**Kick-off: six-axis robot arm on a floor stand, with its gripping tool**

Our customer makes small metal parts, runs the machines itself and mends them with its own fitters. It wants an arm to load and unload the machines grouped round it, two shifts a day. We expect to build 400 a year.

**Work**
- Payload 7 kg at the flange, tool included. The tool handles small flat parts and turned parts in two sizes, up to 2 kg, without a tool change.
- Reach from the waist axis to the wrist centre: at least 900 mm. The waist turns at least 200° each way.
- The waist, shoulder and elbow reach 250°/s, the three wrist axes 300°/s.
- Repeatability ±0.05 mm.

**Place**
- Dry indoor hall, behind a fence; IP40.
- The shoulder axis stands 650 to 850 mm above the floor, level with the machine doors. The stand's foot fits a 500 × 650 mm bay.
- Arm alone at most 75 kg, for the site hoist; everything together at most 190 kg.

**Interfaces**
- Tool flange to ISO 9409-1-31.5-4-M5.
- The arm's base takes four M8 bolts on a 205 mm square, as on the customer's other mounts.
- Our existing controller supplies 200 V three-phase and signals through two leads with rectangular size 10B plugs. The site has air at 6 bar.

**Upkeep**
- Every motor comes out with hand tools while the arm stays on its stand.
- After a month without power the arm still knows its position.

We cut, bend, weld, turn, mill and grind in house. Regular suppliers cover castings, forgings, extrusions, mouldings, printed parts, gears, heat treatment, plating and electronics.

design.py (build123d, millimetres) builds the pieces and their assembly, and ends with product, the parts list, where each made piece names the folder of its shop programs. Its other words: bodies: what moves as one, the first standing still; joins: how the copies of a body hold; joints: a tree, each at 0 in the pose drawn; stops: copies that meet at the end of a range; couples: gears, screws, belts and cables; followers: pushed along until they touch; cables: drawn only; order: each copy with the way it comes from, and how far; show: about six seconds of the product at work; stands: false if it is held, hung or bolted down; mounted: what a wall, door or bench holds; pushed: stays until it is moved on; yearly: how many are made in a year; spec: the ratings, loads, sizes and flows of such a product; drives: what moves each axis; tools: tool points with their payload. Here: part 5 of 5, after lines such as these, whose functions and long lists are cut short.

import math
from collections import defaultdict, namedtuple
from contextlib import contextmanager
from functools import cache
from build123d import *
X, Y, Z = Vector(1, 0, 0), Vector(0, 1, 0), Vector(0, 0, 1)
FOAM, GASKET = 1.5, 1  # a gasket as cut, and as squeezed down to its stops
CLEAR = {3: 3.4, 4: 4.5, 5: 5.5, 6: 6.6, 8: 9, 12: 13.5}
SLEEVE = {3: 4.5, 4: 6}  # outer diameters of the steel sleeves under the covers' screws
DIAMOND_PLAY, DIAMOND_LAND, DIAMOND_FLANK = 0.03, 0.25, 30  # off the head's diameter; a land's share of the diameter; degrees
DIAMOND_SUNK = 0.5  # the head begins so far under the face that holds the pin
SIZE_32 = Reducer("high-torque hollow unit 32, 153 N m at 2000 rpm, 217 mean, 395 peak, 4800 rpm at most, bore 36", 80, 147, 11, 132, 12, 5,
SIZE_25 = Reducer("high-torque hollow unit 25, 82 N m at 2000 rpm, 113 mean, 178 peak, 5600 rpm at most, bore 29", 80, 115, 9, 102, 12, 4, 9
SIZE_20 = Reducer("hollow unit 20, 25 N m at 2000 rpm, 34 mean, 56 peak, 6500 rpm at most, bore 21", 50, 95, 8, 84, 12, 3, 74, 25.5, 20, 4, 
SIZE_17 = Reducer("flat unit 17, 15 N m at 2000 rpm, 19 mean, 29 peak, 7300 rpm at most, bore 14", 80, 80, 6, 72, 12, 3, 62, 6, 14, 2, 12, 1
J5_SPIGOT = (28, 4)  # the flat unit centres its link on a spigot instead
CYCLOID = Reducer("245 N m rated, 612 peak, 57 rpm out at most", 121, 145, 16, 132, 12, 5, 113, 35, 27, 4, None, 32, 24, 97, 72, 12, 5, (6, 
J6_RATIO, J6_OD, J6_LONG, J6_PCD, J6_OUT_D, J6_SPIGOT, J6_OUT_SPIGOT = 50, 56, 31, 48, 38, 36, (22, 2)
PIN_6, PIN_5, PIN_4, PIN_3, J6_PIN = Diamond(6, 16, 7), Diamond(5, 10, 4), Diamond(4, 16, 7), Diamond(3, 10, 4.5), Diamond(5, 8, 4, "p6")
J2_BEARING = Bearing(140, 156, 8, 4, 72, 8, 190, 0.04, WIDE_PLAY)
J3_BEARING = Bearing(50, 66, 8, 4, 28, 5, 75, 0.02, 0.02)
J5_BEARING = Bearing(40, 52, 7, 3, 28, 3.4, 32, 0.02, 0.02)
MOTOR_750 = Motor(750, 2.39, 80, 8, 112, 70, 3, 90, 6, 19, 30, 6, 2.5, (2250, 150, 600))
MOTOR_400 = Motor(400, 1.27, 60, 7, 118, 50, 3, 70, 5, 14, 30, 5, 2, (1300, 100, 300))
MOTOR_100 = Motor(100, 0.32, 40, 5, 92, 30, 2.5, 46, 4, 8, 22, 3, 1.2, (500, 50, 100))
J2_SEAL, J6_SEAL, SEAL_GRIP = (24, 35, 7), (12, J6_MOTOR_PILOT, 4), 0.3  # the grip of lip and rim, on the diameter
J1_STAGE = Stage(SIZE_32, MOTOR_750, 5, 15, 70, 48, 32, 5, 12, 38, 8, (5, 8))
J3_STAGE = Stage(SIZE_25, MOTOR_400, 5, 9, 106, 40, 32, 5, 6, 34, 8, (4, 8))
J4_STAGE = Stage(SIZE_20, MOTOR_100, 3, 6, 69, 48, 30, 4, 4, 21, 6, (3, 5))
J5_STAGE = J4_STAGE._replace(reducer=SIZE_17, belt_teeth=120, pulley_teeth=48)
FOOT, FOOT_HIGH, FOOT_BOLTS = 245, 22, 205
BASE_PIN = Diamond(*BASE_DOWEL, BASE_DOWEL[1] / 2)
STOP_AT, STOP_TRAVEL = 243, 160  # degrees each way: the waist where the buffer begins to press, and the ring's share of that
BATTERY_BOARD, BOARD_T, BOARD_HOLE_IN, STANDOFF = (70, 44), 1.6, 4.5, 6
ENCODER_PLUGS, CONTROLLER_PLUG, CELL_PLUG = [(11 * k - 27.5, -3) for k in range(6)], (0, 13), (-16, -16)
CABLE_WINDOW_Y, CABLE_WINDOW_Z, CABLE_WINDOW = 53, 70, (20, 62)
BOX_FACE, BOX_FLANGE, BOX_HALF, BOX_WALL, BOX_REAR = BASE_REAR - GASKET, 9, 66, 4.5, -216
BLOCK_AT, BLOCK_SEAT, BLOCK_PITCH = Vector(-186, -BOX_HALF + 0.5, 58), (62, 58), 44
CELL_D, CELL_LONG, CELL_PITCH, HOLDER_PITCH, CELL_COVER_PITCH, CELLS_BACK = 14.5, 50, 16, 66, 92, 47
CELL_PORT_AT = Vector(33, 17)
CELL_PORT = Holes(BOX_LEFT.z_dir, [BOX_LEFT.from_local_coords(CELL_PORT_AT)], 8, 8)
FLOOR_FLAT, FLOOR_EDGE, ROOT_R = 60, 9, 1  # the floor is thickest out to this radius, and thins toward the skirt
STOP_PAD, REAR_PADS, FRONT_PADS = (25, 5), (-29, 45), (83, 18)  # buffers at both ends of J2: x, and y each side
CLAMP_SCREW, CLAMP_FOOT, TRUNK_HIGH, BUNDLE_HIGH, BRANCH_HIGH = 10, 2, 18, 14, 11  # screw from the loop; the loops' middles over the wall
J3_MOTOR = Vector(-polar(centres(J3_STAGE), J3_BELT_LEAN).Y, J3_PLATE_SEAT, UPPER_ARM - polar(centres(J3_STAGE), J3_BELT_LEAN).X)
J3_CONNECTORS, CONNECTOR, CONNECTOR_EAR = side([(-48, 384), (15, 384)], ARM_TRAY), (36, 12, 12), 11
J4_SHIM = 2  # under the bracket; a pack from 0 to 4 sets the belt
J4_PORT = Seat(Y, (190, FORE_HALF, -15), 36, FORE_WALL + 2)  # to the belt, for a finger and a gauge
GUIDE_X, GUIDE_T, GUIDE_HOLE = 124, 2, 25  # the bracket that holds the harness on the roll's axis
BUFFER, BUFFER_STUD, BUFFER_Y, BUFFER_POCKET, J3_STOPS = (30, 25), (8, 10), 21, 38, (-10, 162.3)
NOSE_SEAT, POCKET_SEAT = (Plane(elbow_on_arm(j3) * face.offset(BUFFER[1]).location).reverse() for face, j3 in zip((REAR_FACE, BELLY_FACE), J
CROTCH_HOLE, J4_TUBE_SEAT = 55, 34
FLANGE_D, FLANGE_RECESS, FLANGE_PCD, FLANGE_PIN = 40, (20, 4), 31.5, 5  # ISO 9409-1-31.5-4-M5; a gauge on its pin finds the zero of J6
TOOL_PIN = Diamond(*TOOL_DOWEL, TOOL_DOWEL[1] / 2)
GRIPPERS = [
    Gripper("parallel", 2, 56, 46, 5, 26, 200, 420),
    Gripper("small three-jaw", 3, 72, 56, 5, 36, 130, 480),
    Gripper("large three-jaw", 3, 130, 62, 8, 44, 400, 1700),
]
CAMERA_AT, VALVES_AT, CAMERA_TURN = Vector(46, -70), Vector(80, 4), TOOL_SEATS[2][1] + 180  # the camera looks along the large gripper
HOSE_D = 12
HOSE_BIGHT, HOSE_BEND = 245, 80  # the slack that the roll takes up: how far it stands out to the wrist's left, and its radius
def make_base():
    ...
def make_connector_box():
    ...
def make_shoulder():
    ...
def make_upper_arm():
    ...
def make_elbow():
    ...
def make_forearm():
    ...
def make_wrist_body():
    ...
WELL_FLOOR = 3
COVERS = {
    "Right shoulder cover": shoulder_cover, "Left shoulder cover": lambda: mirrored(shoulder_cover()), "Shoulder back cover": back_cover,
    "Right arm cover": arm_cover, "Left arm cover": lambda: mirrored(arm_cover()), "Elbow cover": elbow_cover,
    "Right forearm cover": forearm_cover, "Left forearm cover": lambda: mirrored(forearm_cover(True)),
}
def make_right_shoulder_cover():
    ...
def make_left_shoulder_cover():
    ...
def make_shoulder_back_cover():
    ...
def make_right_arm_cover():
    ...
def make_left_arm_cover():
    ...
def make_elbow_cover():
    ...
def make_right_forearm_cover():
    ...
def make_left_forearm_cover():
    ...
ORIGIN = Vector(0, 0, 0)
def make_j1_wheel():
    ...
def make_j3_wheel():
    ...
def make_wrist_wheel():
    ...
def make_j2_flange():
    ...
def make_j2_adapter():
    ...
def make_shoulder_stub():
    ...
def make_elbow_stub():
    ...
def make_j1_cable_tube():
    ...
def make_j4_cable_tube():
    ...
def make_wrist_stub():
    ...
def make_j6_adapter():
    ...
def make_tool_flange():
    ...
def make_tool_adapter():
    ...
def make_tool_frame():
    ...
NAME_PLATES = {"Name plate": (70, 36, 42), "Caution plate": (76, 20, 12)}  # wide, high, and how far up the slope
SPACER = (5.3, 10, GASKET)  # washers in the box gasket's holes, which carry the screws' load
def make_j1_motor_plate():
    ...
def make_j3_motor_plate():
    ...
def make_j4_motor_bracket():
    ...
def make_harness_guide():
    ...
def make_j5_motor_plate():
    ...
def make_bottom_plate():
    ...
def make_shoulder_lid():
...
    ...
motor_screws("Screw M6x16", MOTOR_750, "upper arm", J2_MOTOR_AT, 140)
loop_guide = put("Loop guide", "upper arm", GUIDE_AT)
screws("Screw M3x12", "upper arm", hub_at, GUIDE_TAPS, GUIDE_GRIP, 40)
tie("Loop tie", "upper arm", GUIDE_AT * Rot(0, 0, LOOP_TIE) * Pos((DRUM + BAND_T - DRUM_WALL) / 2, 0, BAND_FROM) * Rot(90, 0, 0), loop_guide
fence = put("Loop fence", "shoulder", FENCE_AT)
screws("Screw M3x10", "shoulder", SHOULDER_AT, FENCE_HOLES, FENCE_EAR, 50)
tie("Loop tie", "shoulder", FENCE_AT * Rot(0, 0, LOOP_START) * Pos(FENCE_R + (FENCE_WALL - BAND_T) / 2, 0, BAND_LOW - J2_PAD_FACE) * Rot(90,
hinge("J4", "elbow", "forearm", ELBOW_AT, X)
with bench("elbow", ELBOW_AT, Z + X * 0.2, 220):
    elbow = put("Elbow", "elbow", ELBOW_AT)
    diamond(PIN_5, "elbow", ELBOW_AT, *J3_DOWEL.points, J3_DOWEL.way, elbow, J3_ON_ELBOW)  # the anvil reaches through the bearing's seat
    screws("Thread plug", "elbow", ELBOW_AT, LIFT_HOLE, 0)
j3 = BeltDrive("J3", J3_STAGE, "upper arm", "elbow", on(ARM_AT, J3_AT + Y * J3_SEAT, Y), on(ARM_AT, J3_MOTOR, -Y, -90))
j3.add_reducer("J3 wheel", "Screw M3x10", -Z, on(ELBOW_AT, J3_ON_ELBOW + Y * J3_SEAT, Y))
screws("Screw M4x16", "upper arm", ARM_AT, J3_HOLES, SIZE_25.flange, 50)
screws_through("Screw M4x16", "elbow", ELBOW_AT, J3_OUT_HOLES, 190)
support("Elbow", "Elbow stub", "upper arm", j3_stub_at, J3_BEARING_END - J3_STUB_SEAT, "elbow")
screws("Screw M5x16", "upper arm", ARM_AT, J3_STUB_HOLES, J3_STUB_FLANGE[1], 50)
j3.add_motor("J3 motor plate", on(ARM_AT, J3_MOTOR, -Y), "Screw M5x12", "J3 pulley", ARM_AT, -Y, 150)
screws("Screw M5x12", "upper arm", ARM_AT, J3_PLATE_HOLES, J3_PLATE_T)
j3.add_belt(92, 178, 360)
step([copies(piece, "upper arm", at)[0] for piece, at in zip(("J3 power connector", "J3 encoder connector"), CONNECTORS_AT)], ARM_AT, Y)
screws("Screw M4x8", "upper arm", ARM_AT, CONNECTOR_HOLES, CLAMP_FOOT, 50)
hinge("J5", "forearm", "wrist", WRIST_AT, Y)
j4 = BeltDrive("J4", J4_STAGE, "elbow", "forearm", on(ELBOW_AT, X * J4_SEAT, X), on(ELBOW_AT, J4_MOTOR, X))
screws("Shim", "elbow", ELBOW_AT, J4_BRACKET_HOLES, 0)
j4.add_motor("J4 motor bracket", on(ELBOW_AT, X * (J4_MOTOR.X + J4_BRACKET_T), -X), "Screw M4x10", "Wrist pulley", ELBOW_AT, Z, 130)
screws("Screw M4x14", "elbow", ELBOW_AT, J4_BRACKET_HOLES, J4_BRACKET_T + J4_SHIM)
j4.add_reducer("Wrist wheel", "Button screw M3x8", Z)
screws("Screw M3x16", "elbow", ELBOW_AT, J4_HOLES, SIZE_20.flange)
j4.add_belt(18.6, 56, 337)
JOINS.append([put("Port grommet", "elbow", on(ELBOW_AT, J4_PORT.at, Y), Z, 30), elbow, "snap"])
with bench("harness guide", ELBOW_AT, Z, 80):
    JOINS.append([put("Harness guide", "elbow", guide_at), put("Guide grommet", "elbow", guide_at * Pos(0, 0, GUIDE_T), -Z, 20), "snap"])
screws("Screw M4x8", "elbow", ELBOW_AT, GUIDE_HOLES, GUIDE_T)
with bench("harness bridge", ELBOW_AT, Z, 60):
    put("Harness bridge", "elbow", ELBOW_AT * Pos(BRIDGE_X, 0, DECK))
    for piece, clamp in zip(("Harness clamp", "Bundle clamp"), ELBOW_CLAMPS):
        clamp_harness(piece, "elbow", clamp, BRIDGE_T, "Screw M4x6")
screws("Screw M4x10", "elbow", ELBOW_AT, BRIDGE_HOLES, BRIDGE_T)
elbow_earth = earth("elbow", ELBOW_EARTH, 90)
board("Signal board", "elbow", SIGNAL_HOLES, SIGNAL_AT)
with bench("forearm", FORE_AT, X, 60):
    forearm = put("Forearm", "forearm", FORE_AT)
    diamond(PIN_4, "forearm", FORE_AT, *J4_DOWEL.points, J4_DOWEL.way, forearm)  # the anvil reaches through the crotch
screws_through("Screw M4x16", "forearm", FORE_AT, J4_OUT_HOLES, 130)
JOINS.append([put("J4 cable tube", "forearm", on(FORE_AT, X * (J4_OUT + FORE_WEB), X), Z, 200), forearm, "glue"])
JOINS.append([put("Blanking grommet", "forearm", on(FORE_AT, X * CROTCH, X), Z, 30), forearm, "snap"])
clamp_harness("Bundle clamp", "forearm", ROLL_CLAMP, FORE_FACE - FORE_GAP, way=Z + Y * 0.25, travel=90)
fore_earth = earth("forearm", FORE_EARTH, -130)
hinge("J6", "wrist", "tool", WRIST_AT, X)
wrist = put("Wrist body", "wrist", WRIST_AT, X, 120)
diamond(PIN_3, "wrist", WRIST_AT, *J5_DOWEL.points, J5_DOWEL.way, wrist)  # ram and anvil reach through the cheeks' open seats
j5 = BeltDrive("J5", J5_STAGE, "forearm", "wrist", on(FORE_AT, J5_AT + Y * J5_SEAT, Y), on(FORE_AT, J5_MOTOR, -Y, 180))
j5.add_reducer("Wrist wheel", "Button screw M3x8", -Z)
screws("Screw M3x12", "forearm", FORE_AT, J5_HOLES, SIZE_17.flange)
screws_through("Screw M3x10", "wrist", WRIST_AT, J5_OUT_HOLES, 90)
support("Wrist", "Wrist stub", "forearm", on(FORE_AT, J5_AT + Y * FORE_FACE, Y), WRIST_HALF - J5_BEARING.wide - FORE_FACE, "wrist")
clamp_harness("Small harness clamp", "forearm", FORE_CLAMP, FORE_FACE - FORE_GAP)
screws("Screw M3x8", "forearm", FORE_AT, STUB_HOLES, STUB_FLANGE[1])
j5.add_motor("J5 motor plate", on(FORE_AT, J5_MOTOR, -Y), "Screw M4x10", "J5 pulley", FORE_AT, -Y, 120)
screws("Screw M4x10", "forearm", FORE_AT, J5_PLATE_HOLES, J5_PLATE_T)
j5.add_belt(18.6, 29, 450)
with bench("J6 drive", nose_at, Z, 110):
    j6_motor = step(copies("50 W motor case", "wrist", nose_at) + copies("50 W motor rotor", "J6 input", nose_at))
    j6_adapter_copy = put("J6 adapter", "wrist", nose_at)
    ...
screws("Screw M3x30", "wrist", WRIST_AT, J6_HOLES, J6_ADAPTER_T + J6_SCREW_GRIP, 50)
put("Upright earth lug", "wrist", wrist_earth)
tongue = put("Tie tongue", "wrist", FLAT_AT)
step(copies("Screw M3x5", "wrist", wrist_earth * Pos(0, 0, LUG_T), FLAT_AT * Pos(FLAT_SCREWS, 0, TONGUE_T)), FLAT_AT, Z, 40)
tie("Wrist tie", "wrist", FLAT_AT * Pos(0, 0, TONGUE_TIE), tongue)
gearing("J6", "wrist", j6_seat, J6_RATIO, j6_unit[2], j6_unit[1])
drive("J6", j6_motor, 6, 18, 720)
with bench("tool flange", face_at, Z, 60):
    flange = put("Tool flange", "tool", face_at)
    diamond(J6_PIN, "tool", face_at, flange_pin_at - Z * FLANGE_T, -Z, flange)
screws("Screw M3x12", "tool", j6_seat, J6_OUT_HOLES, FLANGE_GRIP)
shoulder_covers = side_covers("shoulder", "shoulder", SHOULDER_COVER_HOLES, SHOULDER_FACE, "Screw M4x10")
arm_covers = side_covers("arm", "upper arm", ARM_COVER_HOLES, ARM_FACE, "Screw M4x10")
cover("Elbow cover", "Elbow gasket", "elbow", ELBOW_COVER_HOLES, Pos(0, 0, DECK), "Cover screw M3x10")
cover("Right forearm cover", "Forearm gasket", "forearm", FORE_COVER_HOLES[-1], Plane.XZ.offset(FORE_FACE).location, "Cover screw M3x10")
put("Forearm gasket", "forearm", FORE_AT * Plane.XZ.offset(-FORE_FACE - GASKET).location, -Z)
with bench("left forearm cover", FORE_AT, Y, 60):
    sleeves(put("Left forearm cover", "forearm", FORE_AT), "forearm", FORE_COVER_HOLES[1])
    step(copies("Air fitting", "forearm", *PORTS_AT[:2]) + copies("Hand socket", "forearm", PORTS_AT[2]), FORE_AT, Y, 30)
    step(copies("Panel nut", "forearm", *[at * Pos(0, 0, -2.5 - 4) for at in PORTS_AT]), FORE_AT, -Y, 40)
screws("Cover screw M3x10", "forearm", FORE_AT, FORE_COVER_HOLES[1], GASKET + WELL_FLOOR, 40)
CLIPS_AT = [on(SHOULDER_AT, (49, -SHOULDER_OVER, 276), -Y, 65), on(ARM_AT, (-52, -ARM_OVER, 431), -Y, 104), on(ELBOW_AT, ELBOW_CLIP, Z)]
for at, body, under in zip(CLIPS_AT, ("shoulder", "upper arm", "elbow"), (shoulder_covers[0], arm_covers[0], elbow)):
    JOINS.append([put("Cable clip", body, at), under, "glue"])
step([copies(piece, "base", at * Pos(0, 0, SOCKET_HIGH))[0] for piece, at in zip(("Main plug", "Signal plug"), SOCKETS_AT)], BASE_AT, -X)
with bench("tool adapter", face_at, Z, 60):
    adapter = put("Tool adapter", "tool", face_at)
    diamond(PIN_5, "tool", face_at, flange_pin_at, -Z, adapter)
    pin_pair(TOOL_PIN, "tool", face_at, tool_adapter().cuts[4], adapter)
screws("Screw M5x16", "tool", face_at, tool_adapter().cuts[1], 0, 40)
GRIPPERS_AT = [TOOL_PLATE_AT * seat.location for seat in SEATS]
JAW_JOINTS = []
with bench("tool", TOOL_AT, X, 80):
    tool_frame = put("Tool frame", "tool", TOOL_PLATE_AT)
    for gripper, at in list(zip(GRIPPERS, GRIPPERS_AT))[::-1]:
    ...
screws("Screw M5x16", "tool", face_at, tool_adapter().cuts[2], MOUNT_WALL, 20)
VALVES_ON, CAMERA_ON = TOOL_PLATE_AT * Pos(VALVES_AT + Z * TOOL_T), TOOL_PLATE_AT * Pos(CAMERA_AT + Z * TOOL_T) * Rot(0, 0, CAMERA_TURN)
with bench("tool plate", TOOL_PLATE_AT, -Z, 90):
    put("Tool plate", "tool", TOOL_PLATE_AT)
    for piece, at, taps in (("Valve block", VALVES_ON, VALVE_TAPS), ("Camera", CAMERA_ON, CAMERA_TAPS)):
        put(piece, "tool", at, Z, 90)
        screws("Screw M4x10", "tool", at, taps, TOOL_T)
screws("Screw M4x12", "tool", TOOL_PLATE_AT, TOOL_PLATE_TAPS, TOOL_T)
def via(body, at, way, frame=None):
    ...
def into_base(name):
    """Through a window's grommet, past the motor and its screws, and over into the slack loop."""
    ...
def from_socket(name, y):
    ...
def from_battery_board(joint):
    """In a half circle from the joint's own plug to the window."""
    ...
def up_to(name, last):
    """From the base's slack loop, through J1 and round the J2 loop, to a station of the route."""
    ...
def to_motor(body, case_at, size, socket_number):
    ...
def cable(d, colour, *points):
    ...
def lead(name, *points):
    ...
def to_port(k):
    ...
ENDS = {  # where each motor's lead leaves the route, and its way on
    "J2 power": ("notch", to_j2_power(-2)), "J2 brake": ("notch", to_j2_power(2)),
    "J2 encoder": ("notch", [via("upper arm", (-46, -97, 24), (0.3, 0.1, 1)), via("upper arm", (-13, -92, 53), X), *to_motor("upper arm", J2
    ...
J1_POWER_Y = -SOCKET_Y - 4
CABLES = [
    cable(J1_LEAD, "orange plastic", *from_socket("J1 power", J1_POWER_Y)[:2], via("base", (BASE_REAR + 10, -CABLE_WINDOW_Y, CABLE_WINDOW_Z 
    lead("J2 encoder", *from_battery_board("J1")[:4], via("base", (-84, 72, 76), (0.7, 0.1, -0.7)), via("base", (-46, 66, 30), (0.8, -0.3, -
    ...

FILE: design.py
for pin, (u, v) in enumerate(((-1, -1), (1, -1), (1, 1), (-1, 1))):  # a plus lead from each cell, and their common minus
    port = CELL_PORT_AT + Vector(u, v) * 0.85
    CABLES.append(cable(1.5, "red plastic" if pin < 3 else "black plastic", via("base", (CELL_LONG / 2 + 2, port.Y, 9 + u), X, holder_at), via("base", port + Z * 2, -Z, holder_at), via("base", port - Z * 8, -Z, holder_at),
                        via("base", (CELL_PLUG[0] + 2 * pin - 3, CELL_PLUG[1], BOARD_T), -Z, BATTERY_AT)))
for name, (leaves, onward) in ENDS.items():
    start = from_battery_board(name[:2]) if name.endswith("encoder") else from_socket(name, J1_POWER_Y)
    CABLES.append(lead(name, *start, *up_to(name, leaves), *onward))
for k, name in enumerate(("J3 power", "J3 encoder")):  # the J3 motor's flying leads
    x, y, z = J3_CONNECTORS[k] + Vector(0, CONNECTOR[2] / 2, -CONNECTOR[0] / 2)
    CABLES.append(lead(name, via("upper arm", (x, y, z), -Z), via("upper arm", (J3_MOTOR.X + 36 * k - 17, 72, 332), (-0.2 * k, -0.8, -0.6)), *to_motor("upper arm", j3.case_at, MOTOR_400, k)))
for k, name in enumerate(("air 1", "air 2")):
    x, z = BLOCK_AT.X + 2.2 - 4.4 * k, CABLE_WINDOW_Z + POWER_ROW[name][0]
    CABLES.append(lead(name, via("base", (x, BLOCK_AT.Y, BLOCK_AT.Z - 3), Y), via("base", (x, -49, BLOCK_AT.Z + 12), (0.1, 0.2, 1)), via("base", (BLOCK_AT.X + 20, -52, z), X), *into_base(name), *up_to(name, "across"), *to_port(k)))
for at, d, (x, y) in zip(SOCKETS_AT, (15, 20), ((-110, -400), (-160, -400))):  # the leads to the controller
    CABLES.append(cable(d, "black rubber", via("base", Z * (SOCKET_HIGH + HOOD_HIGH + GLAND[1]), Z, at), via("floor", (at.position.X - 33, -388, 346), (-0.25, 0.2, -1)), via("floor", (x + 36, y, 222), (-0.6, 0.1, -0.8)), via("floor", (x - 190, y + 60, d / 2), (-1, 0.3, 0))))
CABLES.append(cable(HOSE_D, "black rubber",  # the tool's own cable, with its air tube inside; it slides in the clips
    via("floor", (560, 8, HOSE_D / 2), (-1, -0.2, 0)), via("floor", (330, -30, HOSE_D / 2), (-1, -0.3, 0)), via("floor", (228, -66, 70), (-0.4, -0.2, 1)), via("floor", (188, -92, 275), (-0.1, -0.3, 1)),
    via("floor", (176, -140, 430), (-0.4, -0.1, 1)), via("shoulder", (28, -158, 175), (-0.05, 0.1, 1)), via("shoulder", Z * CLIP_HIGH, X, CLIPS_AT[0]), via("shoulder", (88, -152, 375), (0.15, 0, 1)),
    via("shoulder", (62, -150, 474), (-0.75, 0, 0.65)), via("upper arm", (22, -146, 200), (-0.3, 0, 1)), via("upper arm", Z * CLIP_HIGH, X, CLIPS_AT[1]), via("upper arm", (-92, -105, 510), (-0.4, 0.8, 0.3)),
    via("upper arm", (-104, 0, 505), Y), via("upper arm", (-88, 120, 500), (0.6, 0.8, 0)), via("upper arm", (0, 150, 520), (0.85, -0.1, 0.5)), via("elbow", (120, 52, 70), (0.75, -0.65, 0.1)),
    via("elbow", Z * CLIP_HIGH, X, CLIPS_AT[2]), via("forearm", (340, 40, 66), (1, 0.9, -0.1)), via("forearm", (420, 190, 46), (0.5, 1, -0.2)),
    via("tool", (VALVES_AT.X - HOSE_BEND, HOSE_BIGHT, 10), (1, 0, -0.4)), via("tool", (VALVES_AT.X, HOSE_BIGHT - HOSE_BEND, 0), -Y), via("tool", -Z * VALVE_GLAND, Z, VALVES_ON)))
for k, (gripper, at) in enumerate(zip(GRIPPERS, GRIPPERS_AT)):  # air to each gripper, one tube to open and one to close
    for s in (-1, 1):
        start, end = (TOOL_AT.inverse() * frame * Pos(p) for frame, p in ((VALVES_ON, (13 * (k - 1), 7 * s, VALVES_HIGH)), (at, gripper_port(gripper) + Z * (6 + 5 * s))))
        run = end.position - start.position
        run -= Y * run.Y
        crest = start.position + run / 2
        crest += Y * (min(start.position.Y, end.position.Y) - crest.Y - run.length / 3)
        CABLES.append(cable(TUBE, "black plastic" if k else "white plastic", via("tool", start.position, -Y), via("tool", crest, run), via("tool", end.position, Y)))
CABLES += [
    cable(8, "black rubber",  # to the switches of the large gripper, round the front of the tool
          via("tool", (VALVE_PLUGS, 9, VALVES_HIGH), Z, VALVES_ON), via("tool", (140, -58, 12), (1, -0.2, -0.1)), via("tool", (194, -66, -8), (0.85, 0, -0.5)), via("tool", (240, -60, -62), (-0.2, 0, -1)),
          via("tool", (184, -62, -116), (-1, 0, -0.3)), via("tool", (104, -90, -100), (-0.85, -0.1, 0.5)), via("tool", (0, -GRIPPERS[2].d / 2, 20), Y, GRIPPERS_AT[2] * Rot(0, 0, -125))),
    cable(TUBE, "white plastic",  # to the switches of the parallel gripper
          via("tool", (VALVE_PLUGS, 0, VALVES_HIGH), Z, VALVES_ON), via("tool", (80, -62, 8), (-1, 0, 0.1)), via("tool", (20, -46, 28), (-0.9, 0.2, 0.4)), via("tool", (-32, -30, 56), (-0.3, 0.3, 1)), via("tool", (GRIPPERS[0].d / 2, 8, 34), -X, GRIPPERS_AT[0])),
    cable(TUBE, "black plastic", via("tool", (6, 0, 46), Z, CAMERA_ON), via("tool", (74, -52, -35), (1, 0, 1)), via("tool", (VALVE_PLUGS, -9, VALVES_HIGH), -Z, VALVES_ON)),  # to the camera
    cable(TUBE, "black plastic",  # air from the shop's line
          via("floor", (190, -430, TUBE / 2), (-1, 0.5, 0)), via("floor", (92, -340, 14), (-0.4, 0.8, 0.4)), via("floor", (66, -268, 110), (-0.1, 0.35, 1)), via("floor", (58, -246, 280), Z), via("base", (-BLOCK_SEAT[0] / 2, -19.5, BLOCK_T / 2), X, on(BASE_AT, BLOCK_AT, -Y))),
]


# ================================================================ the pieces
WHITE, PEDESTAL_PAINT, BRIGHT = "#e9e9ec paint", "#1d2a21 paint", "bright steel"
POWER_CONNECTOR = "modular heavy-duty connector 10B with latches, coding pins and earth, 250 V: 8 poles of 16 A, 12 of 10 A and 17 for the brakes"
SIGNAL_CONNECTOR = "heavy-duty connector 10B with latches and coding pins, 42 poles for signals"


def made(material, finish, *names):
    return {name: {"folder": name.lower().replace(" ", "_"), "material": material, "finish": finish} for name in names}


def bought(name, material, finish, grams, threads=(), **more):
    return {"bought": name, "material": material, "finish": finish, "grams": grams, **({"threads": list(threads)} if threads else {}), **more}


PIECES = {
    **made("cast iron", WHITE, "Base"),
    **made("aluminium A356", WHITE, "Shoulder", "Upper arm", "Elbow", "Forearm", "Wrist body"),  # sent out to be treated to T6 between foundry and mill
    **made("aluminium A356", "#272d35 paint", "Connector box"),
    **made("ABS", "#e9e9ec plastic", *COVERS),
    **made("ABS", "#272d35 plastic", "Battery cover", "Loop guide"),
    **made("PA12", "#272d35 plastic", "Loop fence"),
    **made("rubber NBR", "black rubber", "Stop buffer"),  # 90 Shore A
    **made("foam", "#d2d2d4 rubber", "Shoulder gasket", "Back gasket", "Arm gasket", "Elbow gasket", "Forearm gasket", "Box gasket"),
    **made("mild steel S235", PEDESTAL_PAINT, "Floor plate", "Top plate", "Gusset", "Long rail", "Short rail", "Post", "Pedestal lid"),
    **made("mild steel S235", "zinc steel", "J1 motor plate", "J3 motor plate", "J4 motor bracket", "J5 motor plate", "Harness guide", "Harness bridge", "Tie tongue", "Bottom plate", "Stop ring", "Stop dog"),
    **made("mild steel S235", WHITE, "Shoulder lid", "Hatch cover"),
    **made("steel C45", "blackened steel", "J2 flange", "Wrist stub"),
    **made("steel C45", "nickel", "Tool flange"),
    **made("aluminium 6061-T6", "aluminium", "J1 wheel", "J3 wheel", "Wrist wheel", "J2 adapter", "Shoulder stub", "Elbow stub", "J6 adapter", "Tool adapter", "Tool frame", "J1 cable tube", "J4 cable tube"),
    **made("aluminium 5052-H32", "aluminium", "Tool plate"),
    **made("aluminium 5052-H32", "white paint", *NAME_PLATES),
    **made("brass C360", "brass", "Finger"),
    **made("FR4", "green plastic", "Battery board", "Signal board"),

    **{name: {"bought": {"Screw": "ISO4762 ", "Button screw": "ISO7380 ", "Set screw": "ISO4026 "}[name.rpartition(" ")[0]] + name.rpartition(" ")[2], "finish": "blackened steel"} for name in PLACES if name.startswith(("Screw", "Button", "Set"))},
    "Cover screw M3x10": {"bought": "ISO4762 M3x10", "finish": "zinc steel"},
    "Cover screw M3x6": {"bought": "ISO7380 M3x6", "finish": "zinc steel"},
    "Floor anchor": bought("wedge anchor M12 x 120", "steel", "zinc steel", 36, [thread(True, 12, Z * ANCHOR_OUT, Z * 5)]),
    "Anchor washer": {"bought": "ISO7089 M12"},
    "Spacer washer": {"bought": "ISO7089 M5"},
    "Shim": bought(f"pack of shim rings DIN988 4 x 8 x {J4_SHIM}", "steel", BRIGHT, 0.6),
    "Anchor nut": {"bought": "ISO4032 M12"},
    "Panel nut": {"bought": "ISO4035 M8x1"},
    **{name: bought("hardened dowel pin {} m6 x {}, steel, ISO 8734".format(*size), "steel", BRIGHT, round(size[0] ** 2 * size[1] / 162, 1))
       for name, size in ((name, [int(n) for n in name[6:].split("x")]) for name in PLACES if name.startswith("Dowel"))},
    **{name: bought(f"hardened dowel pin {pin.d} {pin.fit} x {pin.long}, steel, with a diamond head {pin.d - DIAMOND_PLAY:g} x {pin.proud + DIAMOND_SUNK:g}", "steel", BRIGHT, round(pin.d**2 * (pin.long - pin.proud / 3) / 162, 1))
       for name, pin in DIAMONDS.items()},
    **{f"Sleeve M{m}": bought(f"knurled compression limiter for M{m}, {CLEAR[m]} x {d} x {GASKET + WELL_FLOOR}", "steel", "zinc steel", m / 10) for m, d in SLEEVE.items()},
    "Eye bolt": bought("eye bolt DIN580 M10", "steel", "zinc steel", 110, [thread(True, 10, ORIGIN, -Z * 17)]),
    "Standoff": bought("male-female hexagon standoff M3 x 6 + 6", "brass", "brass", 1.4, [thread(True, 3, ORIGIN, -Z * 6), thread(False, 3, Z * STANDOFF, Z)]),
    "End washer": bought("shaft end washer {} x {} x {}".format(*J6_WASHER), "steel", BRIGHT, 1.2),
    "Main socket": bought(POWER_CONNECTOR, "aluminium", "#cfccc6 paint", 190),
    "Main plug": bought(POWER_CONNECTOR, "aluminium", "#cfccc6 paint", 240),
    "Signal socket": bought(SIGNAL_CONNECTOR, "aluminium", "#cfccc6 paint", 190),
    "Signal plug": bought(SIGNAL_CONNECTOR, "aluminium", "#cfccc6 paint", 240),
    "Air block": bought("air manifold, four self-sealing push-in ports 4 mm", "PBT", "#dcdcdc plastic", 60),
    "Air fitting": bought("self-sealing bulkhead push-in fitting 4 mm, M8 x 1", "brass", "nickel", 7, [thread(True, 8, ORIGIN, -Z * 9, 1)]),
    "Hand socket": bought("circular connector M8, 8 pins, panel, 30 V 1.5 A", "brass", "nickel", 8, [thread(True, 8, ORIGIN, -Z * 9, 1)]),
    "Cell holder": bought("battery holder for three AA cells, with a plus lead from each", "PP", "black plastic", 14),
    "Backup cell": bought("lithium cell ER14505, 3.6 V 2.4 Ah", "steel", "blue plastic", 18),
    "Cable clip": bought(f"cable tie on an adhesive mount, for {HOSE_D} mm", "PA6", "black plastic", 2),
    **{name: bought(f"stand-off cable clamp with a ratchet strap, M4 foot, drawn tight on {d} mm", "PA6", "black plastic", grams)
       for name, d, grams in (("Harness clamp", TRUNK_D, 2), ("Bundle clamp", BUNDLE_D, 1.4), ("Small harness clamp", BRANCH_D, 0.8))},
    "Window grommet": bought("split cable entry grommet 20 x 62, for ten leads of 2.5 to 7 mm", "rubber", "black rubber", 14, flexible=True),
    "Signal grommet": bought("split cable entry grommet 20 x 62, for seven leads of 2.5 to 3 mm", "rubber", "black rubber", 15, flexible=True),
    "Guide grommet": bought("rubber grommet for a 25 mm hole, 25 x 19, 2 mm panel", "rubber", "black rubber", 4, flexible=True),
    "Cell grommet": bought("rubber grommet for an 8 mm hole, 8 x 5, 5.5 mm panel", "rubber", "black rubber", 0.5, flexible=True),
    "Loop tie": bought("cable tie 4.8 x 120", "PA6", "black plastic", 0.6, flexible=True),
    "Wrist tie": bought("cable tie 2.5 x 100", "PA6", "black plastic", 0.2, flexible=True),
    "J3 power connector": bought("keyed, latching inline connector pair with screw ear, 6 poles, 250 V 10 A", "PBT", "black plastic", 7),
    "J3 encoder connector": bought("keyed, latching inline connector pair with screw ear, 5 poles and shield, 30 V 1 A", "PBT", "#dcdcdc plastic", 6),
    **{name: bought("radial shaft seal {} x {} x {}, FKM, sprung lip".format(*size), "rubber FKM", "#5a3a2e rubber", grams) for name, size, grams in (("J2 shaft seal", J2_SEAL, 6), ("J6 shaft seal", J6_SEAL, 1.5))},
    "Thread plug": bought("threaded blanking plug M10 with hexagon socket", "PA6", "#e9e9ec plastic", 1.2, [thread(True, 10, ORIGIN, -Z * 10)]),
    "Hole plug": bought("rubber push-in plug for a 6.6 mm hole", "rubber", "#d2d2d4 rubber", 0.4),
    "Earth lug": bought("crimp ring terminal M4, toothed, for one or two wires of 1.5 mm2", "copper, tinned", "tin", 0.8),
    "Upright earth lug": bought("crimp ring terminal M3, toothed, bent 90 degrees, 1.5 mm2", "copper, tinned", "tin", 0.6),
    "Stop pad": bought("self-adhesive polyurethane buffer {} x {}, 90 Shore A".format(*STOP_PAD), "TPU", "#d2d2d4 rubber", 2.9),
    "Elbow buffer": bought("polyurethane buffer {} x {}, 90 Shore A, with steel foot and stud M{} x {}".format(*BUFFER, *BUFFER_STUD), "TPU", "#d2d2d4 rubber", 32, [thread(True, BUFFER_STUD[0], ORIGIN, -Z * BUFFER_STUD[1])]),
    "Blanking grommet": bought("blanking grommet 55 mm", "rubber", "#d2d2d4 rubber", 9),
    "Port grommet": bought("blanking grommet 36 mm", "rubber", "#d2d2d4 rubber", 4),
    "Valve block": bought("manifold of three 5/2 solenoid valves, 24 V 0.35 W each", "aluminium", "#8f9096 paint", 190, tapped(VALVE_TAPS)),
    "Camera": bought("industrial camera with lens, 24 V 3 W", "aluminium", "#5f8fa8 paint", 130, tapped(CAMERA_TAPS)),
}
for name, unit in UNITS.items():
    sold_as = f"strain wave reducer, {unit.name}, {unit.ratio} to 1, with crossed roller bearing and seals"
    for part, finish, grams, holes in zip(("housing", "output", "input"), ("grey steel", BRIGHT, BRIGHT), unit.grams, ((), output_holes(unit)[:1], [input_holes(unit)])):
        PIECES[f"{name} reducer {part}"] = bought(sold_as, "alloy steel", finish, grams, tapped(*holes))
for part, finish, grams, holes in zip(("case", "carrier", "input gear"), ("grey steel", BRIGHT, BRIGHT), CYCLOID.grams, ((), output_holes(CYCLOID)[:1], ())):
    PIECES["Cycloidal reducer " + part] = bought(f"cycloidal reducer, {CYCLOID.name}, {CYCLOID.ratio} to 1, with main bearings, seal and input gear", "alloy steel", finish, grams, tapped(*holes))
for name, bearing in BEARINGS.items():  # their seals are not drawn
    sold_as = f"thin section bearing {bearing.bore} x {bearing.outer} x {bearing.wide}, radial, sealed, {bearing.kilonewtons} kN"
    for part, material, finish, share in (("outer ring", "bearing steel", "ground steel", 0.47), ("inner ring", "bearing steel", "ground steel", 0.42), ("balls", "steel balls in a brass cage", "brass", 0.11)):
        PIECES[f"{name} bearing {part}"] = bought(sold_as, material, finish, round(share * bearing.grams, 1))
for part, grams, holes in (("reducer housing", 250, ()), ("reducer output", 130, [J6_OUT_HOLES]), ("wave generator", 35, ())):
    PIECES["Size 14 " + part] = bought(f"strain wave reducer, cup unit 14, 5.4 N m at 2000 rpm, 6.9 mean, 18 peak, 8500 rpm at most, {J6_RATIO} to 1, with crossed roller bearing and seals", "alloy steel", BRIGHT, grams, tapped(*holes))
for name, size in MOTORS.items():
    for part, material, finish, grams in zip(("case", "encoder", "rotor"), ("steel", "PBT", "steel"), ("black paint", "#8c1d1d plastic", BRIGHT), size.grams):
        option = {MOTOR_750: ", seat for a shaft seal", MOTOR_400: ", flying leads"}.get(size, "")
        PIECES[f"{name} motor {part}"] = bought(f"AC servo motor 200 V {name}, {size.torque} N m, 6500 rpm at most, with 24 V spring brake and 20 bit absolute encoder{option}", material, finish, grams)
PIECES["750 W motor rotor"]["threads"] = tapped(SHAFT_END)
for part, finish, grams, holes in (("case", "black paint", 380, [J6_MOTOR_HOLES, J6_FLAT_HOLES]), ("rotor", BRIGHT, 80, [J6_SHAFT_END])):
    PIECES["50 W motor " + part] = bought("AC servo motor 200 V 50 W, 0.16 N m, 6500 rpm at most, with 24 V spring brake and 20 bit absolute encoder", "steel", finish, grams, tapped(*holes))
for (name, stage), grams in zip(PULLEYS.items(), (90, 70, 17, 38)):
    key, mouth = pulley_screw(stage)
    PIECES[name] = bought(f"timing pulley HTD {stage.pitch}M, {stage.pulley_teeth} teeth, {stage.wide} mm belt, bore {stage.motor.shaft}, keyway", "aluminium", "aluminium", grams, [thread(False, stage.set_screw[0], mouth, key)])
for belt in (j1, j3, j4, j5):
    long = belt.stage.pitch * belt.stage.belt_teeth
    PIECES[belt.joint + " belt"] = bought(f"timing belt round-tooth {belt.stage.pitch} mm, {belt.stage.wide} wide, endless, {long} long", "rubber", "black rubber", round(long * belt.stage.wide * belt.stage.pitch / 1500, 1), flexible=True)
for gripper in GRIPPERS:
    sold_as, name = f"pneumatic {gripper.name} gripper, double-acting air cylinder actuator, {gripper.newtons} N a jaw at 6 bar", gripper.name.capitalize() + " gripper"
    PIECES[name] = bought(sold_as, "aluminium", "#1c1d20 paint", gripper.grams)
    PIECES[name + " jaw"] = bought(sold_as, "steel", BRIGHT, 20, tapped(JAW_HOLES))


def placed(name, shape):
    return [at * shape for at in PLACES[name]]


if __name__ == "__main__":
    assembly = Compound(children=[
        *placed("Floor plate", make_floor_plate()),  # Floor plate
        *placed("Short rail", make_short_rail()),  # Short rail
        *placed("Long rail", make_long_rail()),  # Long rail
        *placed("Gusset", make_gusset()),  # Gusset
        *placed("Post", make_post()),  # Post
        *placed("Top plate", make_top_plate()),  # Top plate
        *placed("Eye bolt", make_eye_bolt()),  # Eye bolt
        *placed("Floor anchor", make_floor_anchor()),  # Floor anchor
        *placed("Anchor washer", make_washer(13, 24, 2.5)),  # Anchor washer
        *placed("Anchor nut", make_anchor_nut()),  # Anchor nut
        *placed("Base", make_base()),  # Base
        *placed("Size 32 reducer housing", make_reducer_housing(SIZE_32)),  # Size 32 reducer housing
        *placed("Size 32 reducer output", make_reducer_output(SIZE_32, edge=0.8 * ROOT_R)),  # Size 32 reducer output
        *placed("Size 32 reducer input", make_reducer_input(SIZE_32)),  # Size 32 reducer input
        *placed("J1 wheel", make_j1_wheel()),  # J1 wheel
        *placed("J1 motor plate", make_j1_motor_plate()),  # J1 motor plate
        *placed("750 W motor case", make_motor_case(MOTOR_750)),  # 750 W motor case
        *placed("750 W motor encoder", make_motor_encoder(MOTOR_750)),  # 750 W motor encoder
        *placed("750 W motor rotor", make_motor_rotor(MOTOR_750)),  # 750 W motor rotor
        *placed("J1 pulley", make_pulley(J1_STAGE)),  # J1 pulley
        *placed("J1 belt", make_belt(J1_STAGE)),  # J1 belt
        *placed("Bottom plate", make_bottom_plate()),  # Bottom plate
        *placed("Pedestal lid", make_pedestal_lid()),  # Pedestal lid
        *placed("Hatch cover", make_hatch_cover()),  # Hatch cover
        *placed("Stop ring", make_stop_ring()),  # Stop ring
        *placed("Stop dog", make_stop_dog()),  # Stop dog
        *placed("Stop buffer", make_stop_buffer()),  # Stop buffer
        *placed("Window grommet", make_window_grommet(POWER_ROW)),  # Window grommet
        *placed("Signal grommet", make_window_grommet(SIGNAL_ROW)),  # Signal grommet
        *placed("Earth lug", make_earth_lug()),  # Earth lug
        *placed("Standoff", make_standoff()),  # Standoff
        *placed("Battery board", make_battery_board()),  # Battery board
        *placed("Box gasket", make_box_gasket()),  # Box gasket
        *placed("Spacer washer", make_washer(*SPACER)),  # Spacer washer
        *placed("Connector box", make_connector_box()),  # Connector box
        *placed("Main socket", make_socket()),  # Main socket
        *placed("Signal socket", make_socket()),  # Signal socket
        *placed("Name plate", make_name_plate()),  # Name plate
        *placed("Caution plate", make_caution_plate()),  # Caution plate
        *placed("Air block", make_air_block()),  # Air block
        *placed("Cell grommet", make_grommet(CELL_PORT.d, BOX_WALL + 1, 1.5)),  # Cell grommet
        *placed("Cell holder", make_cell_holder()),  # Cell holder
        *placed("Backup cell", make_cell()),  # Backup cell
        *placed("Battery cover", make_battery_cover()),  # Battery cover
        *placed("Shoulder", make_shoulder()),  # Shoulder
        *placed("J1 cable tube", make_j1_cable_tube()),  # J1 cable tube
        *placed("Shoulder lid", make_shoulder_lid()),  # Shoulder lid
        *placed("Stop pad", make_stop_pad()),  # Stop pad
        *placed("Back gasket", make_back_gasket()),  # Back gasket
        *placed("Shoulder back cover", make_shoulder_back_cover()),  # Shoulder back cover
        *placed("Hole plug", make_hole_plug()),  # Hole plug
        *placed("Harness clamp", make_harness_clamp(TRUNK_D, TRUNK_HIGH)),  # Harness clamp
        *placed("Upper arm", make_upper_arm()),  # Upper arm
        *placed("Elbow buffer", make_buffer()),  # Elbow buffer
        *placed("J2 adapter", make_j2_adapter()),  # J2 adapter
        *placed("Cycloidal reducer case", make_cycloid_case()),  # Cycloidal reducer case
        *placed("Cycloidal reducer carrier", make_cycloid_carrier()),  # Cycloidal reducer carrier
        *placed("Cycloidal reducer input gear", make_cycloid_input_gear()),  # Cycloidal reducer input gear
        *placed("J2 shaft seal", make_shaft_seal(*J2_SEAL)),  # J2 shaft seal
        *placed("J2 flange", make_j2_flange()),  # J2 flange
        *placed("Shoulder stub", make_shoulder_stub()),  # Shoulder stub
        *placed("Shoulder bearing outer ring", make_bearing_outer_ring(J2_BEARING)),  # Shoulder bearing outer ring
        *placed("Shoulder bearing inner ring", make_bearing_inner_ring(J2_BEARING)),  # Shoulder bearing inner ring
        *placed("Shoulder bearing balls", make_bearing_balls(J2_BEARING)),  # Shoulder bearing balls
        *placed("Loop guide", make_loop_guide()),  # Loop guide
        *placed("Loop fence", make_loop_fence()),  # Loop fence
        *placed("Loop tie", make_loop_tie()),  # Loop tie
        *placed("Elbow", make_elbow()),  # Elbow
        *placed("Thread plug", make_thread_plug()),  # Thread plug
        *placed("Elbow stub", make_elbow_stub()),  # Elbow stub
        *placed("Elbow bearing outer ring", make_bearing_outer_ring(J3_BEARING)),  # Elbow bearing outer ring
        *placed("Elbow bearing inner ring", make_bearing_inner_ring(J3_BEARING)),  # Elbow bearing inner ring
        *placed("Elbow bearing balls", make_bearing_balls(J3_BEARING)),  # Elbow bearing balls
        *placed("Size 25 reducer housing", make_reducer_housing(SIZE_25)),  # Size 25 reducer housing
        *placed("Size 25 reducer output", make_reducer_output(SIZE_25)),  # Size 25 reducer output
        *placed("Size 25 reducer input", make_reducer_input(SIZE_25)),  # Size 25 reducer input
        *placed("J3 wheel", make_j3_wheel()),  # J3 wheel
        *placed("J3 motor plate", make_j3_motor_plate()),  # J3 motor plate
        *placed("400 W motor case", make_motor_case(MOTOR_400)),  # 400 W motor case
        *placed("400 W motor encoder", make_motor_encoder(MOTOR_400)),  # 400 W motor encoder
        *placed("400 W motor rotor", make_motor_rotor(MOTOR_400)),  # 400 W motor rotor
        *placed("J3 pulley", make_pulley(J3_STAGE)),  # J3 pulley
        *placed("J3 belt", make_belt(J3_STAGE)),  # J3 belt

        *placed("J3 power connector", make_connector()),  # J3 power connector
        *placed("J3 encoder connector", make_connector()),  # J3 encoder connector
        *placed("Shim", make_washer(4.1, 8, J4_SHIM)),  # Shim
        *placed("J4 motor bracket", make_j4_motor_bracket()),  # J4 motor bracket
        *placed("100 W motor case", make_motor_case(MOTOR_100)),  # 100 W motor case
        *placed("100 W motor encoder", make_motor_encoder(MOTOR_100)),  # 100 W motor encoder
        *placed("100 W motor rotor", make_motor_rotor(MOTOR_100)),  # 100 W motor rotor
        *placed("Wrist pulley", make_pulley(J4_STAGE)),  # Wrist pulley
        *placed("Size 20 reducer housing", make_reducer_housing(SIZE_20)),  # Size 20 reducer housing
        *placed("Size 20 reducer output", make_reducer_output(SIZE_20)),  # Size 20 reducer output
        *placed("Size 20 reducer input", make_reducer_input(SIZE_20)),  # Size 20 reducer input
        *placed("Wrist wheel", make_wrist_wheel()),  # Wrist wheel
        *placed("J4 belt", make_belt(J4_STAGE)),  # J4 belt
        *placed("Port grommet", make_blanking_grommet(J4_PORT.d)),  # Port grommet
        *placed("Harness guide", make_harness_guide()),  # Harness guide
        *placed("Guide grommet", make_grommet(GUIDE_HOLE, GUIDE_T, 3)),  # Guide grommet
        *placed("Harness bridge", make_harness_bridge()),  # Harness bridge
        *placed("Bundle clamp", make_harness_clamp(BUNDLE_D, BUNDLE_HIGH)),  # Bundle clamp
        *placed("Signal board", make_signal_board()),  # Signal board
        *placed("Forearm", make_forearm()),  # Forearm
        *placed("J4 cable tube", make_j4_cable_tube()),  # J4 cable tube
        *placed("Blanking grommet", make_blanking_grommet(CROTCH_HOLE)),  # Blanking grommet
        *placed("Wrist body", make_wrist_body()),  # Wrist body
        *placed("Size 17 reducer housing", make_reducer_housing(SIZE_17)),  # Size 17 reducer housing
        *placed("Size 17 reducer output", make_reducer_output(SIZE_17, J5_SPIGOT)),  # Size 17 reducer output
        *placed("Size 17 reducer input", make_reducer_input(SIZE_17)),  # Size 17 reducer input
        *placed("Wrist stub", make_wrist_stub()),  # Wrist stub
        *placed("Wrist bearing outer ring", make_bearing_outer_ring(J5_BEARING)),  # Wrist bearing outer ring
        *placed("Wrist bearing inner ring", make_bearing_inner_ring(J5_BEARING)),  # Wrist bearing inner ring
        *placed("Wrist bearing balls", make_bearing_balls(J5_BEARING)),  # Wrist bearing balls
        *placed("Small harness clamp", make_harness_clamp(BRANCH_D, BRANCH_HIGH)),  # Small harness clamp
        *placed("J5 motor plate", make_j5_motor_plate()),  # J5 motor plate
        *placed("J5 pulley", make_pulley(J5_STAGE)),  # J5 pulley
        *placed("J5 belt", make_belt(J5_STAGE)),  # J5 belt
        *placed("50 W motor case", make_j6_motor_case()),  # 50 W motor case
        *placed("50 W motor rotor", make_j6_motor_rotor()),  # 50 W motor rotor
        *placed("J6 adapter", make_j6_adapter()),  # J6 adapter
        *placed("J6 shaft seal", make_shaft_seal(*J6_SEAL)),  # J6 shaft seal
        *placed("Upright earth lug", make_upright_lug()),  # Upright earth lug
        *placed("Tie tongue", make_tie_tongue()),  # Tie tongue
        *placed("Wrist tie", make_wrist_tie()),  # Wrist tie
        *placed("Size 14 reducer housing", make_j6_reducer_housing()),  # Size 14 reducer housing
        *placed("Size 14 reducer output", make_j6_reducer_output()),  # Size 14 reducer output
        *placed("Size 14 wave generator", make_j6_wave_generator()),  # Size 14 wave generator
        *placed("End washer", make_washer(*J6_WASHER)),  # End washer
        *placed("Tool flange", make_tool_flange()),  # Tool flange
        *placed("Shoulder gasket", make_shoulder_gasket()),  # Shoulder gasket
        *placed("Right shoulder cover", make_right_shoulder_cover()),  # Right shoulder cover
        *placed("Left shoulder cover", make_left_shoulder_cover()),  # Left shoulder cover
        *placed("Arm gasket", make_arm_gasket()),  # Arm gasket
        *placed("Right arm cover", make_right_arm_cover()),  # Right arm cover
        *placed("Left arm cover", make_left_arm_cover()),  # Left arm cover
        *placed("Elbow gasket", make_elbow_gasket()),  # Elbow gasket
        *placed("Elbow cover", make_elbow_cover()),  # Elbow cover
        *placed("Forearm gasket", make_forearm_gasket()),  # Forearm gasket
        *placed("Right forearm cover", make_right_forearm_cover()),  # Right forearm cover
        *placed("Left forearm cover", make_left_forearm_cover()),  # Left forearm cover
        *placed("Sleeve M3", make_washer(CLEAR[3], SLEEVE[3], GASKET + WELL_FLOOR)),  # Sleeve M3
        *placed("Sleeve M4", make_washer(CLEAR[4], SLEEVE[4], GASKET + WELL_FLOOR)),  # Sleeve M4
        *placed("Air fitting", make_bulkhead_fitting(4)),  # Air fitting
        *placed("Hand socket", make_bulkhead_fitting(7)),  # Hand socket
        *placed("Panel nut", make_thin_nut()),  # Panel nut
        *placed("Cable clip", make_cable_clip()),  # Cable clip
        *placed("Main plug", make_plug()),  # Main plug
        *placed("Signal plug", make_plug()),  # Signal plug
        *placed("Tool adapter", make_tool_adapter()),  # Tool adapter
        *placed("Tool frame", make_tool_frame()),  # Tool frame
        *placed("Tool plate", make_tool_plate()),  # Tool plate
        *placed("Large three-jaw gripper", make_gripper_body(GRIPPERS[2])),  # Large three-jaw gripper
        *placed("Large three-jaw gripper jaw", make_gripper_jaw()),  # Large three-jaw gripper jaw
        *placed("Finger", make_finger()),  # Finger
        *placed("Small three-jaw gripper", make_gripper_body(GRIPPERS[1])),  # Small three-jaw gripper
        *placed("Small three-jaw gripper jaw", make_gripper_jaw()),  # Small three-jaw gripper jaw
        *placed("Parallel gripper", make_gripper_body(GRIPPERS[0])),  # Parallel gripper
        *placed("Parallel gripper jaw", make_gripper_jaw()),  # Parallel gripper jaw
        *placed("Valve block", make_valve_block()),  # Valve block
        *placed("Camera", make_camera()),  # Camera
        *placed("Dowel 4x12", make_dowel(4, 12)),  # Dowel 4x12
        *placed("Dowel 6x16", make_dowel(6, 16)),  # Dowel 6x16
        *placed("Dowel 8x20", make_dowel(8, 20)),  # Dowel 8x20
        *placed("Dowel 10x30", make_dowel(10, 30)),  # Dowel 10x30
        *placed("Diamond pin 3x10", make_diamond_pin(PIN_3)),  # Diamond pin 3x10
        *placed("Diamond pin 4x12", make_diamond_pin(TOOL_PIN)),  # Diamond pin 4x12
        *placed("Diamond pin 4x16", make_diamond_pin(PIN_4)),  # Diamond pin 4x16
        *placed("Diamond pin 5x8", make_diamond_pin(J6_PIN)),  # Diamond pin 5x8
        *placed("Diamond pin 5x10", make_diamond_pin(PIN_5)),  # Diamond pin 5x10
        *placed("Diamond pin 6x16", make_diamond_pin(PIN_6)),  # Diamond pin 6x16
        *placed("Diamond pin 8x20", make_diamond_pin(BASE_PIN)),  # Diamond pin 8x20
        *placed("Screw M4x16", make_cap_screw(4, 16)),  # Screw M4x16
        *placed("Screw M5x20", make_cap_screw(5, 20)),  # Screw M5x20
        *placed("Screw M5x25", make_cap_screw(5, 25)),  # Screw M5x25
        *placed("Screw M6x14", make_cap_screw(6, 14)),  # Screw M6x14
        *placed("Set screw M5x8", make_set_screw(5, 8)),  # Set screw M5x8
        *placed("Screw M5x16", make_cap_screw(5, 16)),  # Screw M5x16
        *placed("Button screw M4x8", make_button_screw(4, 8)),  # Button screw M4x8
        *placed("Screw M8x35", make_cap_screw(8, 35)),  # Screw M8x35
        *placed("Screw M4x8", make_cap_screw(4, 8)),  # Screw M4x8
        *placed("Screw M4x6", make_cap_screw(4, 6)),  # Screw M4x6
        *placed("Screw M3x5", make_cap_screw(3, 5)),  # Screw M3x5
        *placed("Screw M3x8", make_cap_screw(3, 8)),  # Screw M3x8
        *placed("Screw M3x6", make_cap_screw(3, 6)),  # Screw M3x6
        *placed("Screw M4x10", make_cap_screw(4, 10)),  # Screw M4x10
        *placed("Screw M3x20", make_cap_screw(3, 20)),  # Screw M3x20
        *placed("Screw M3x10", make_cap_screw(3, 10)),  # Screw M3x10
        *placed("Screw M5x6", make_cap_screw(5, 6)),  # Screw M5x6
        *placed("Screw M5x30", make_cap_screw(5, 30)),  # Screw M5x30
        *placed("Screw M4x25", make_cap_screw(4, 25)),  # Screw M4x25
        *placed("Button screw M6x8", make_button_screw(6, 8)),  # Button screw M6x8
        *placed("Screw M6x20", make_cap_screw(6, 20)),  # Screw M6x20
        *placed("Screw M6x16", make_cap_screw(6, 16)),  # Screw M6x16
        *placed("Screw M8x25", make_cap_screw(8, 25)),  # Screw M8x25
        *placed("Screw M5x12", make_cap_screw(5, 12)),  # Screw M5x12
        *placed("Set screw M4x8", make_set_screw(4, 8)),  # Set screw M4x8
        *placed("Set screw M3x5", make_set_screw(3, 5)),  # Set screw M3x5
        *placed("Screw M4x12", make_cap_screw(4, 12)),  # Screw M4x12
        *placed("Screw M4x14", make_cap_screw(4, 14)),  # Screw M4x14
        *placed("Button screw M3x8", make_button_screw(3, 8)),  # Button screw M3x8
        *placed("Screw M3x16", make_cap_screw(3, 16)),  # Screw M3x16
        *placed("Screw M3x12", make_cap_screw(3, 12)),  # Screw M3x12
        *placed("Screw M3x30", make_cap_screw(3, 30)),  # Screw M3x30
        *placed("Cover screw M3x10", make_cap_screw(3, 10)),  # Cover screw M3x10
        *placed("Cover screw M3x6", make_button_screw(3, 6)),  # Cover screw M3x6
    ])


def jaws(gripper_number, opening):
    return {joint: opening for joint in JAW_JOINTS[gripper_number]}


product = {
    "name": "Six-axis industrial robot arm",
    "yearly": 400,
    "pieces": PIECES,
    "bodies": dict(BODIES),
    # Screws of the drives are class 12.9; they and the set screws go in with medium thread locker, which cracks ABS and
    # so stays off the covers' screws. Liquid gasket seals the faces of J2's grease room: flange, adapter and motor;
    # lip seals close the motors' shafts at J2 and J6.
    "joins": JOINS,
    # Past the controller's limits J1 meets its buffer at 243 degrees, J2 its pads at -91 and 151, and J3 its buffers at
    # -10 and 162.3, before any casting is touched. At full speed with 7 kg, J3's pair takes 72 J in 8 mm; J1's buffer takes
    # 150 J in 24 degrees, and the tripped brake the rest of 250. Buffers are renewed after a crash.
    # J4 to J6 have the controller's limits only, as is usual in wrists of this size.
    "joints": JOINTS,
    "couples": COUPLES,
    "drives": DRIVES,
    "stops": [{"joint": "stop ring", "at": s * STOP_TRAVEL, "between": [loose_ring, peg]} for s in (-1, 1)],
    "followers": [{"joint": "stop ring", "between": [buffer, shoulder], "pushed": True} for buffer in stop_buffers],
    # The 7 kg include the tool's 4.4. With this tool the controller holds J5 to 100 degrees each way, as the grippers meet
    # the forearm; pedestal and outer cable set taught limits too. With flat parts it keeps the acceleration to 5 m/s2.
    # The arm works behind a fence.
    "tools": [{"on": flange, "at": point(TOOL_AT), "payload_kg": 7}],

    # The controller's cabinet, with the drives, the 24 V supply and the two-channel stop circuit, is left out.
    # Motor power: 200 V three-phase from six drives, through the right plug, by orange leads to each motor:
    #   J1 and J2 4.8 A (14 A peak) on 16 A poles and 0.75 mm2; J3 2.6 A (8 A) on 10 A poles and 0.5 mm2;
    #   J4 to J6 0.8 A (2.4 A) on 10 A poles and 0.25 mm2; each with earth.
    # Twist between clamps: J1 240 degrees in 0.67 m, J3 81 each way in 0.24 m, J4 200 in 0.56 m, J5 120 in 0.36 m.
    # Earth: 1.5 mm2 from the right plug to the base's lug, and from the plug on from lug to lug of shoulder, upper arm, elbow,
    #   forearm and wrist, 0.04 ohm to the last; the sockets earth the box. The cabinet fuses every rail.
    # Brakes: 24 V, 0.4 A each, from the controller's brake outputs, as a pair in the orange leads (J2's in one of its own); a stop cuts both.
    # Encoders: 5 V, 0.1 A each, and a serial pair, through the left plug to the battery board, then by one green lead from each joint's own socket to its motor.
    # Backup: three 3.6 V cells, 0.3 mA, each through its own diode, then a fuse and 100 ohms, into the green leads.
    # Hand signals: 24 V, 1 A, through the left plug and a grey lead to the signal board, then to the forearm's socket.
    # Air: 6 bar, from the block on the connector box by two blue tubes to the forearm's fittings, which stay shut while unused.
    # Tool: 24 V, 0.3 A, and air for the valves and the camera, by the black cable on the outside.
    "cables": CABLES,
    # Service: the cells lie under the battery cover, outside the 200 V box, and are changed with the controller on.
    # J2 is greased through the two plugs in its flange; the strain wave units are greased for life. The motors of J2 to J5
    # and the belts of J3 to J5 lie under one cover each, and J4's belt is gauged through its port; the J6 drive draws out
    # of the wrist. The J3 motor unplugs under the left arm cover. J1's belt is gauged and tensioned in place, through the
    # base's hatch; its motor comes down on its plate through the pedestal's window, and out between the posts. To change
    # the waist's reducer, the arm is lifted off by the M10 thread in its elbow, and two pins set it back.
    # A new J1 or J4 belt has the unplugged harness drawn through it. Zeros are set with a gauge pin at each axis.
    "order": ORDER[0],
    "show": [
        {"move": {"J1": 50, "J2": 45, "J3": -55, "J5": -20, **jaws(0, 5)}, "seconds": 1.3},
        {"move": {"J2": 75, "J3": -62, "J5": -12}, "seconds": 0.7},
        {"move": jaws(0, 0), "seconds": 0.3},
        {"move": {"J1": -40, "J2": 40, "J3": -85, "J4": 90, "J5": 50, "J6": 180, **jaws(1, 5), **jaws(2, 5)}, "seconds": 1.5},
        {"move": {"J2": 70, "J3": -65, "J4": 0, "J5": -10, "J6": 0, **jaws(1, 0), **jaws(2, 0)}, "seconds": 1.1},
        {"move": jaws(0, 5), "seconds": 0.3},
        {"move": {"J1": 0, "J2": 0, "J3": 0, "J5": 0, **jaws(0, 0)}, "seconds": 1.2},
    ],
    "stands": False,
    "mounted": [floor, *anchors],
    "spec": {"grams": 67000 + 95000 + 4000, "volts": 200, "ip": 40, "mates": [[flange, f"PCD {FLANGE_PCD}"], ["Base-1", f"holes {FOOT_BOLTS}"]]},
}
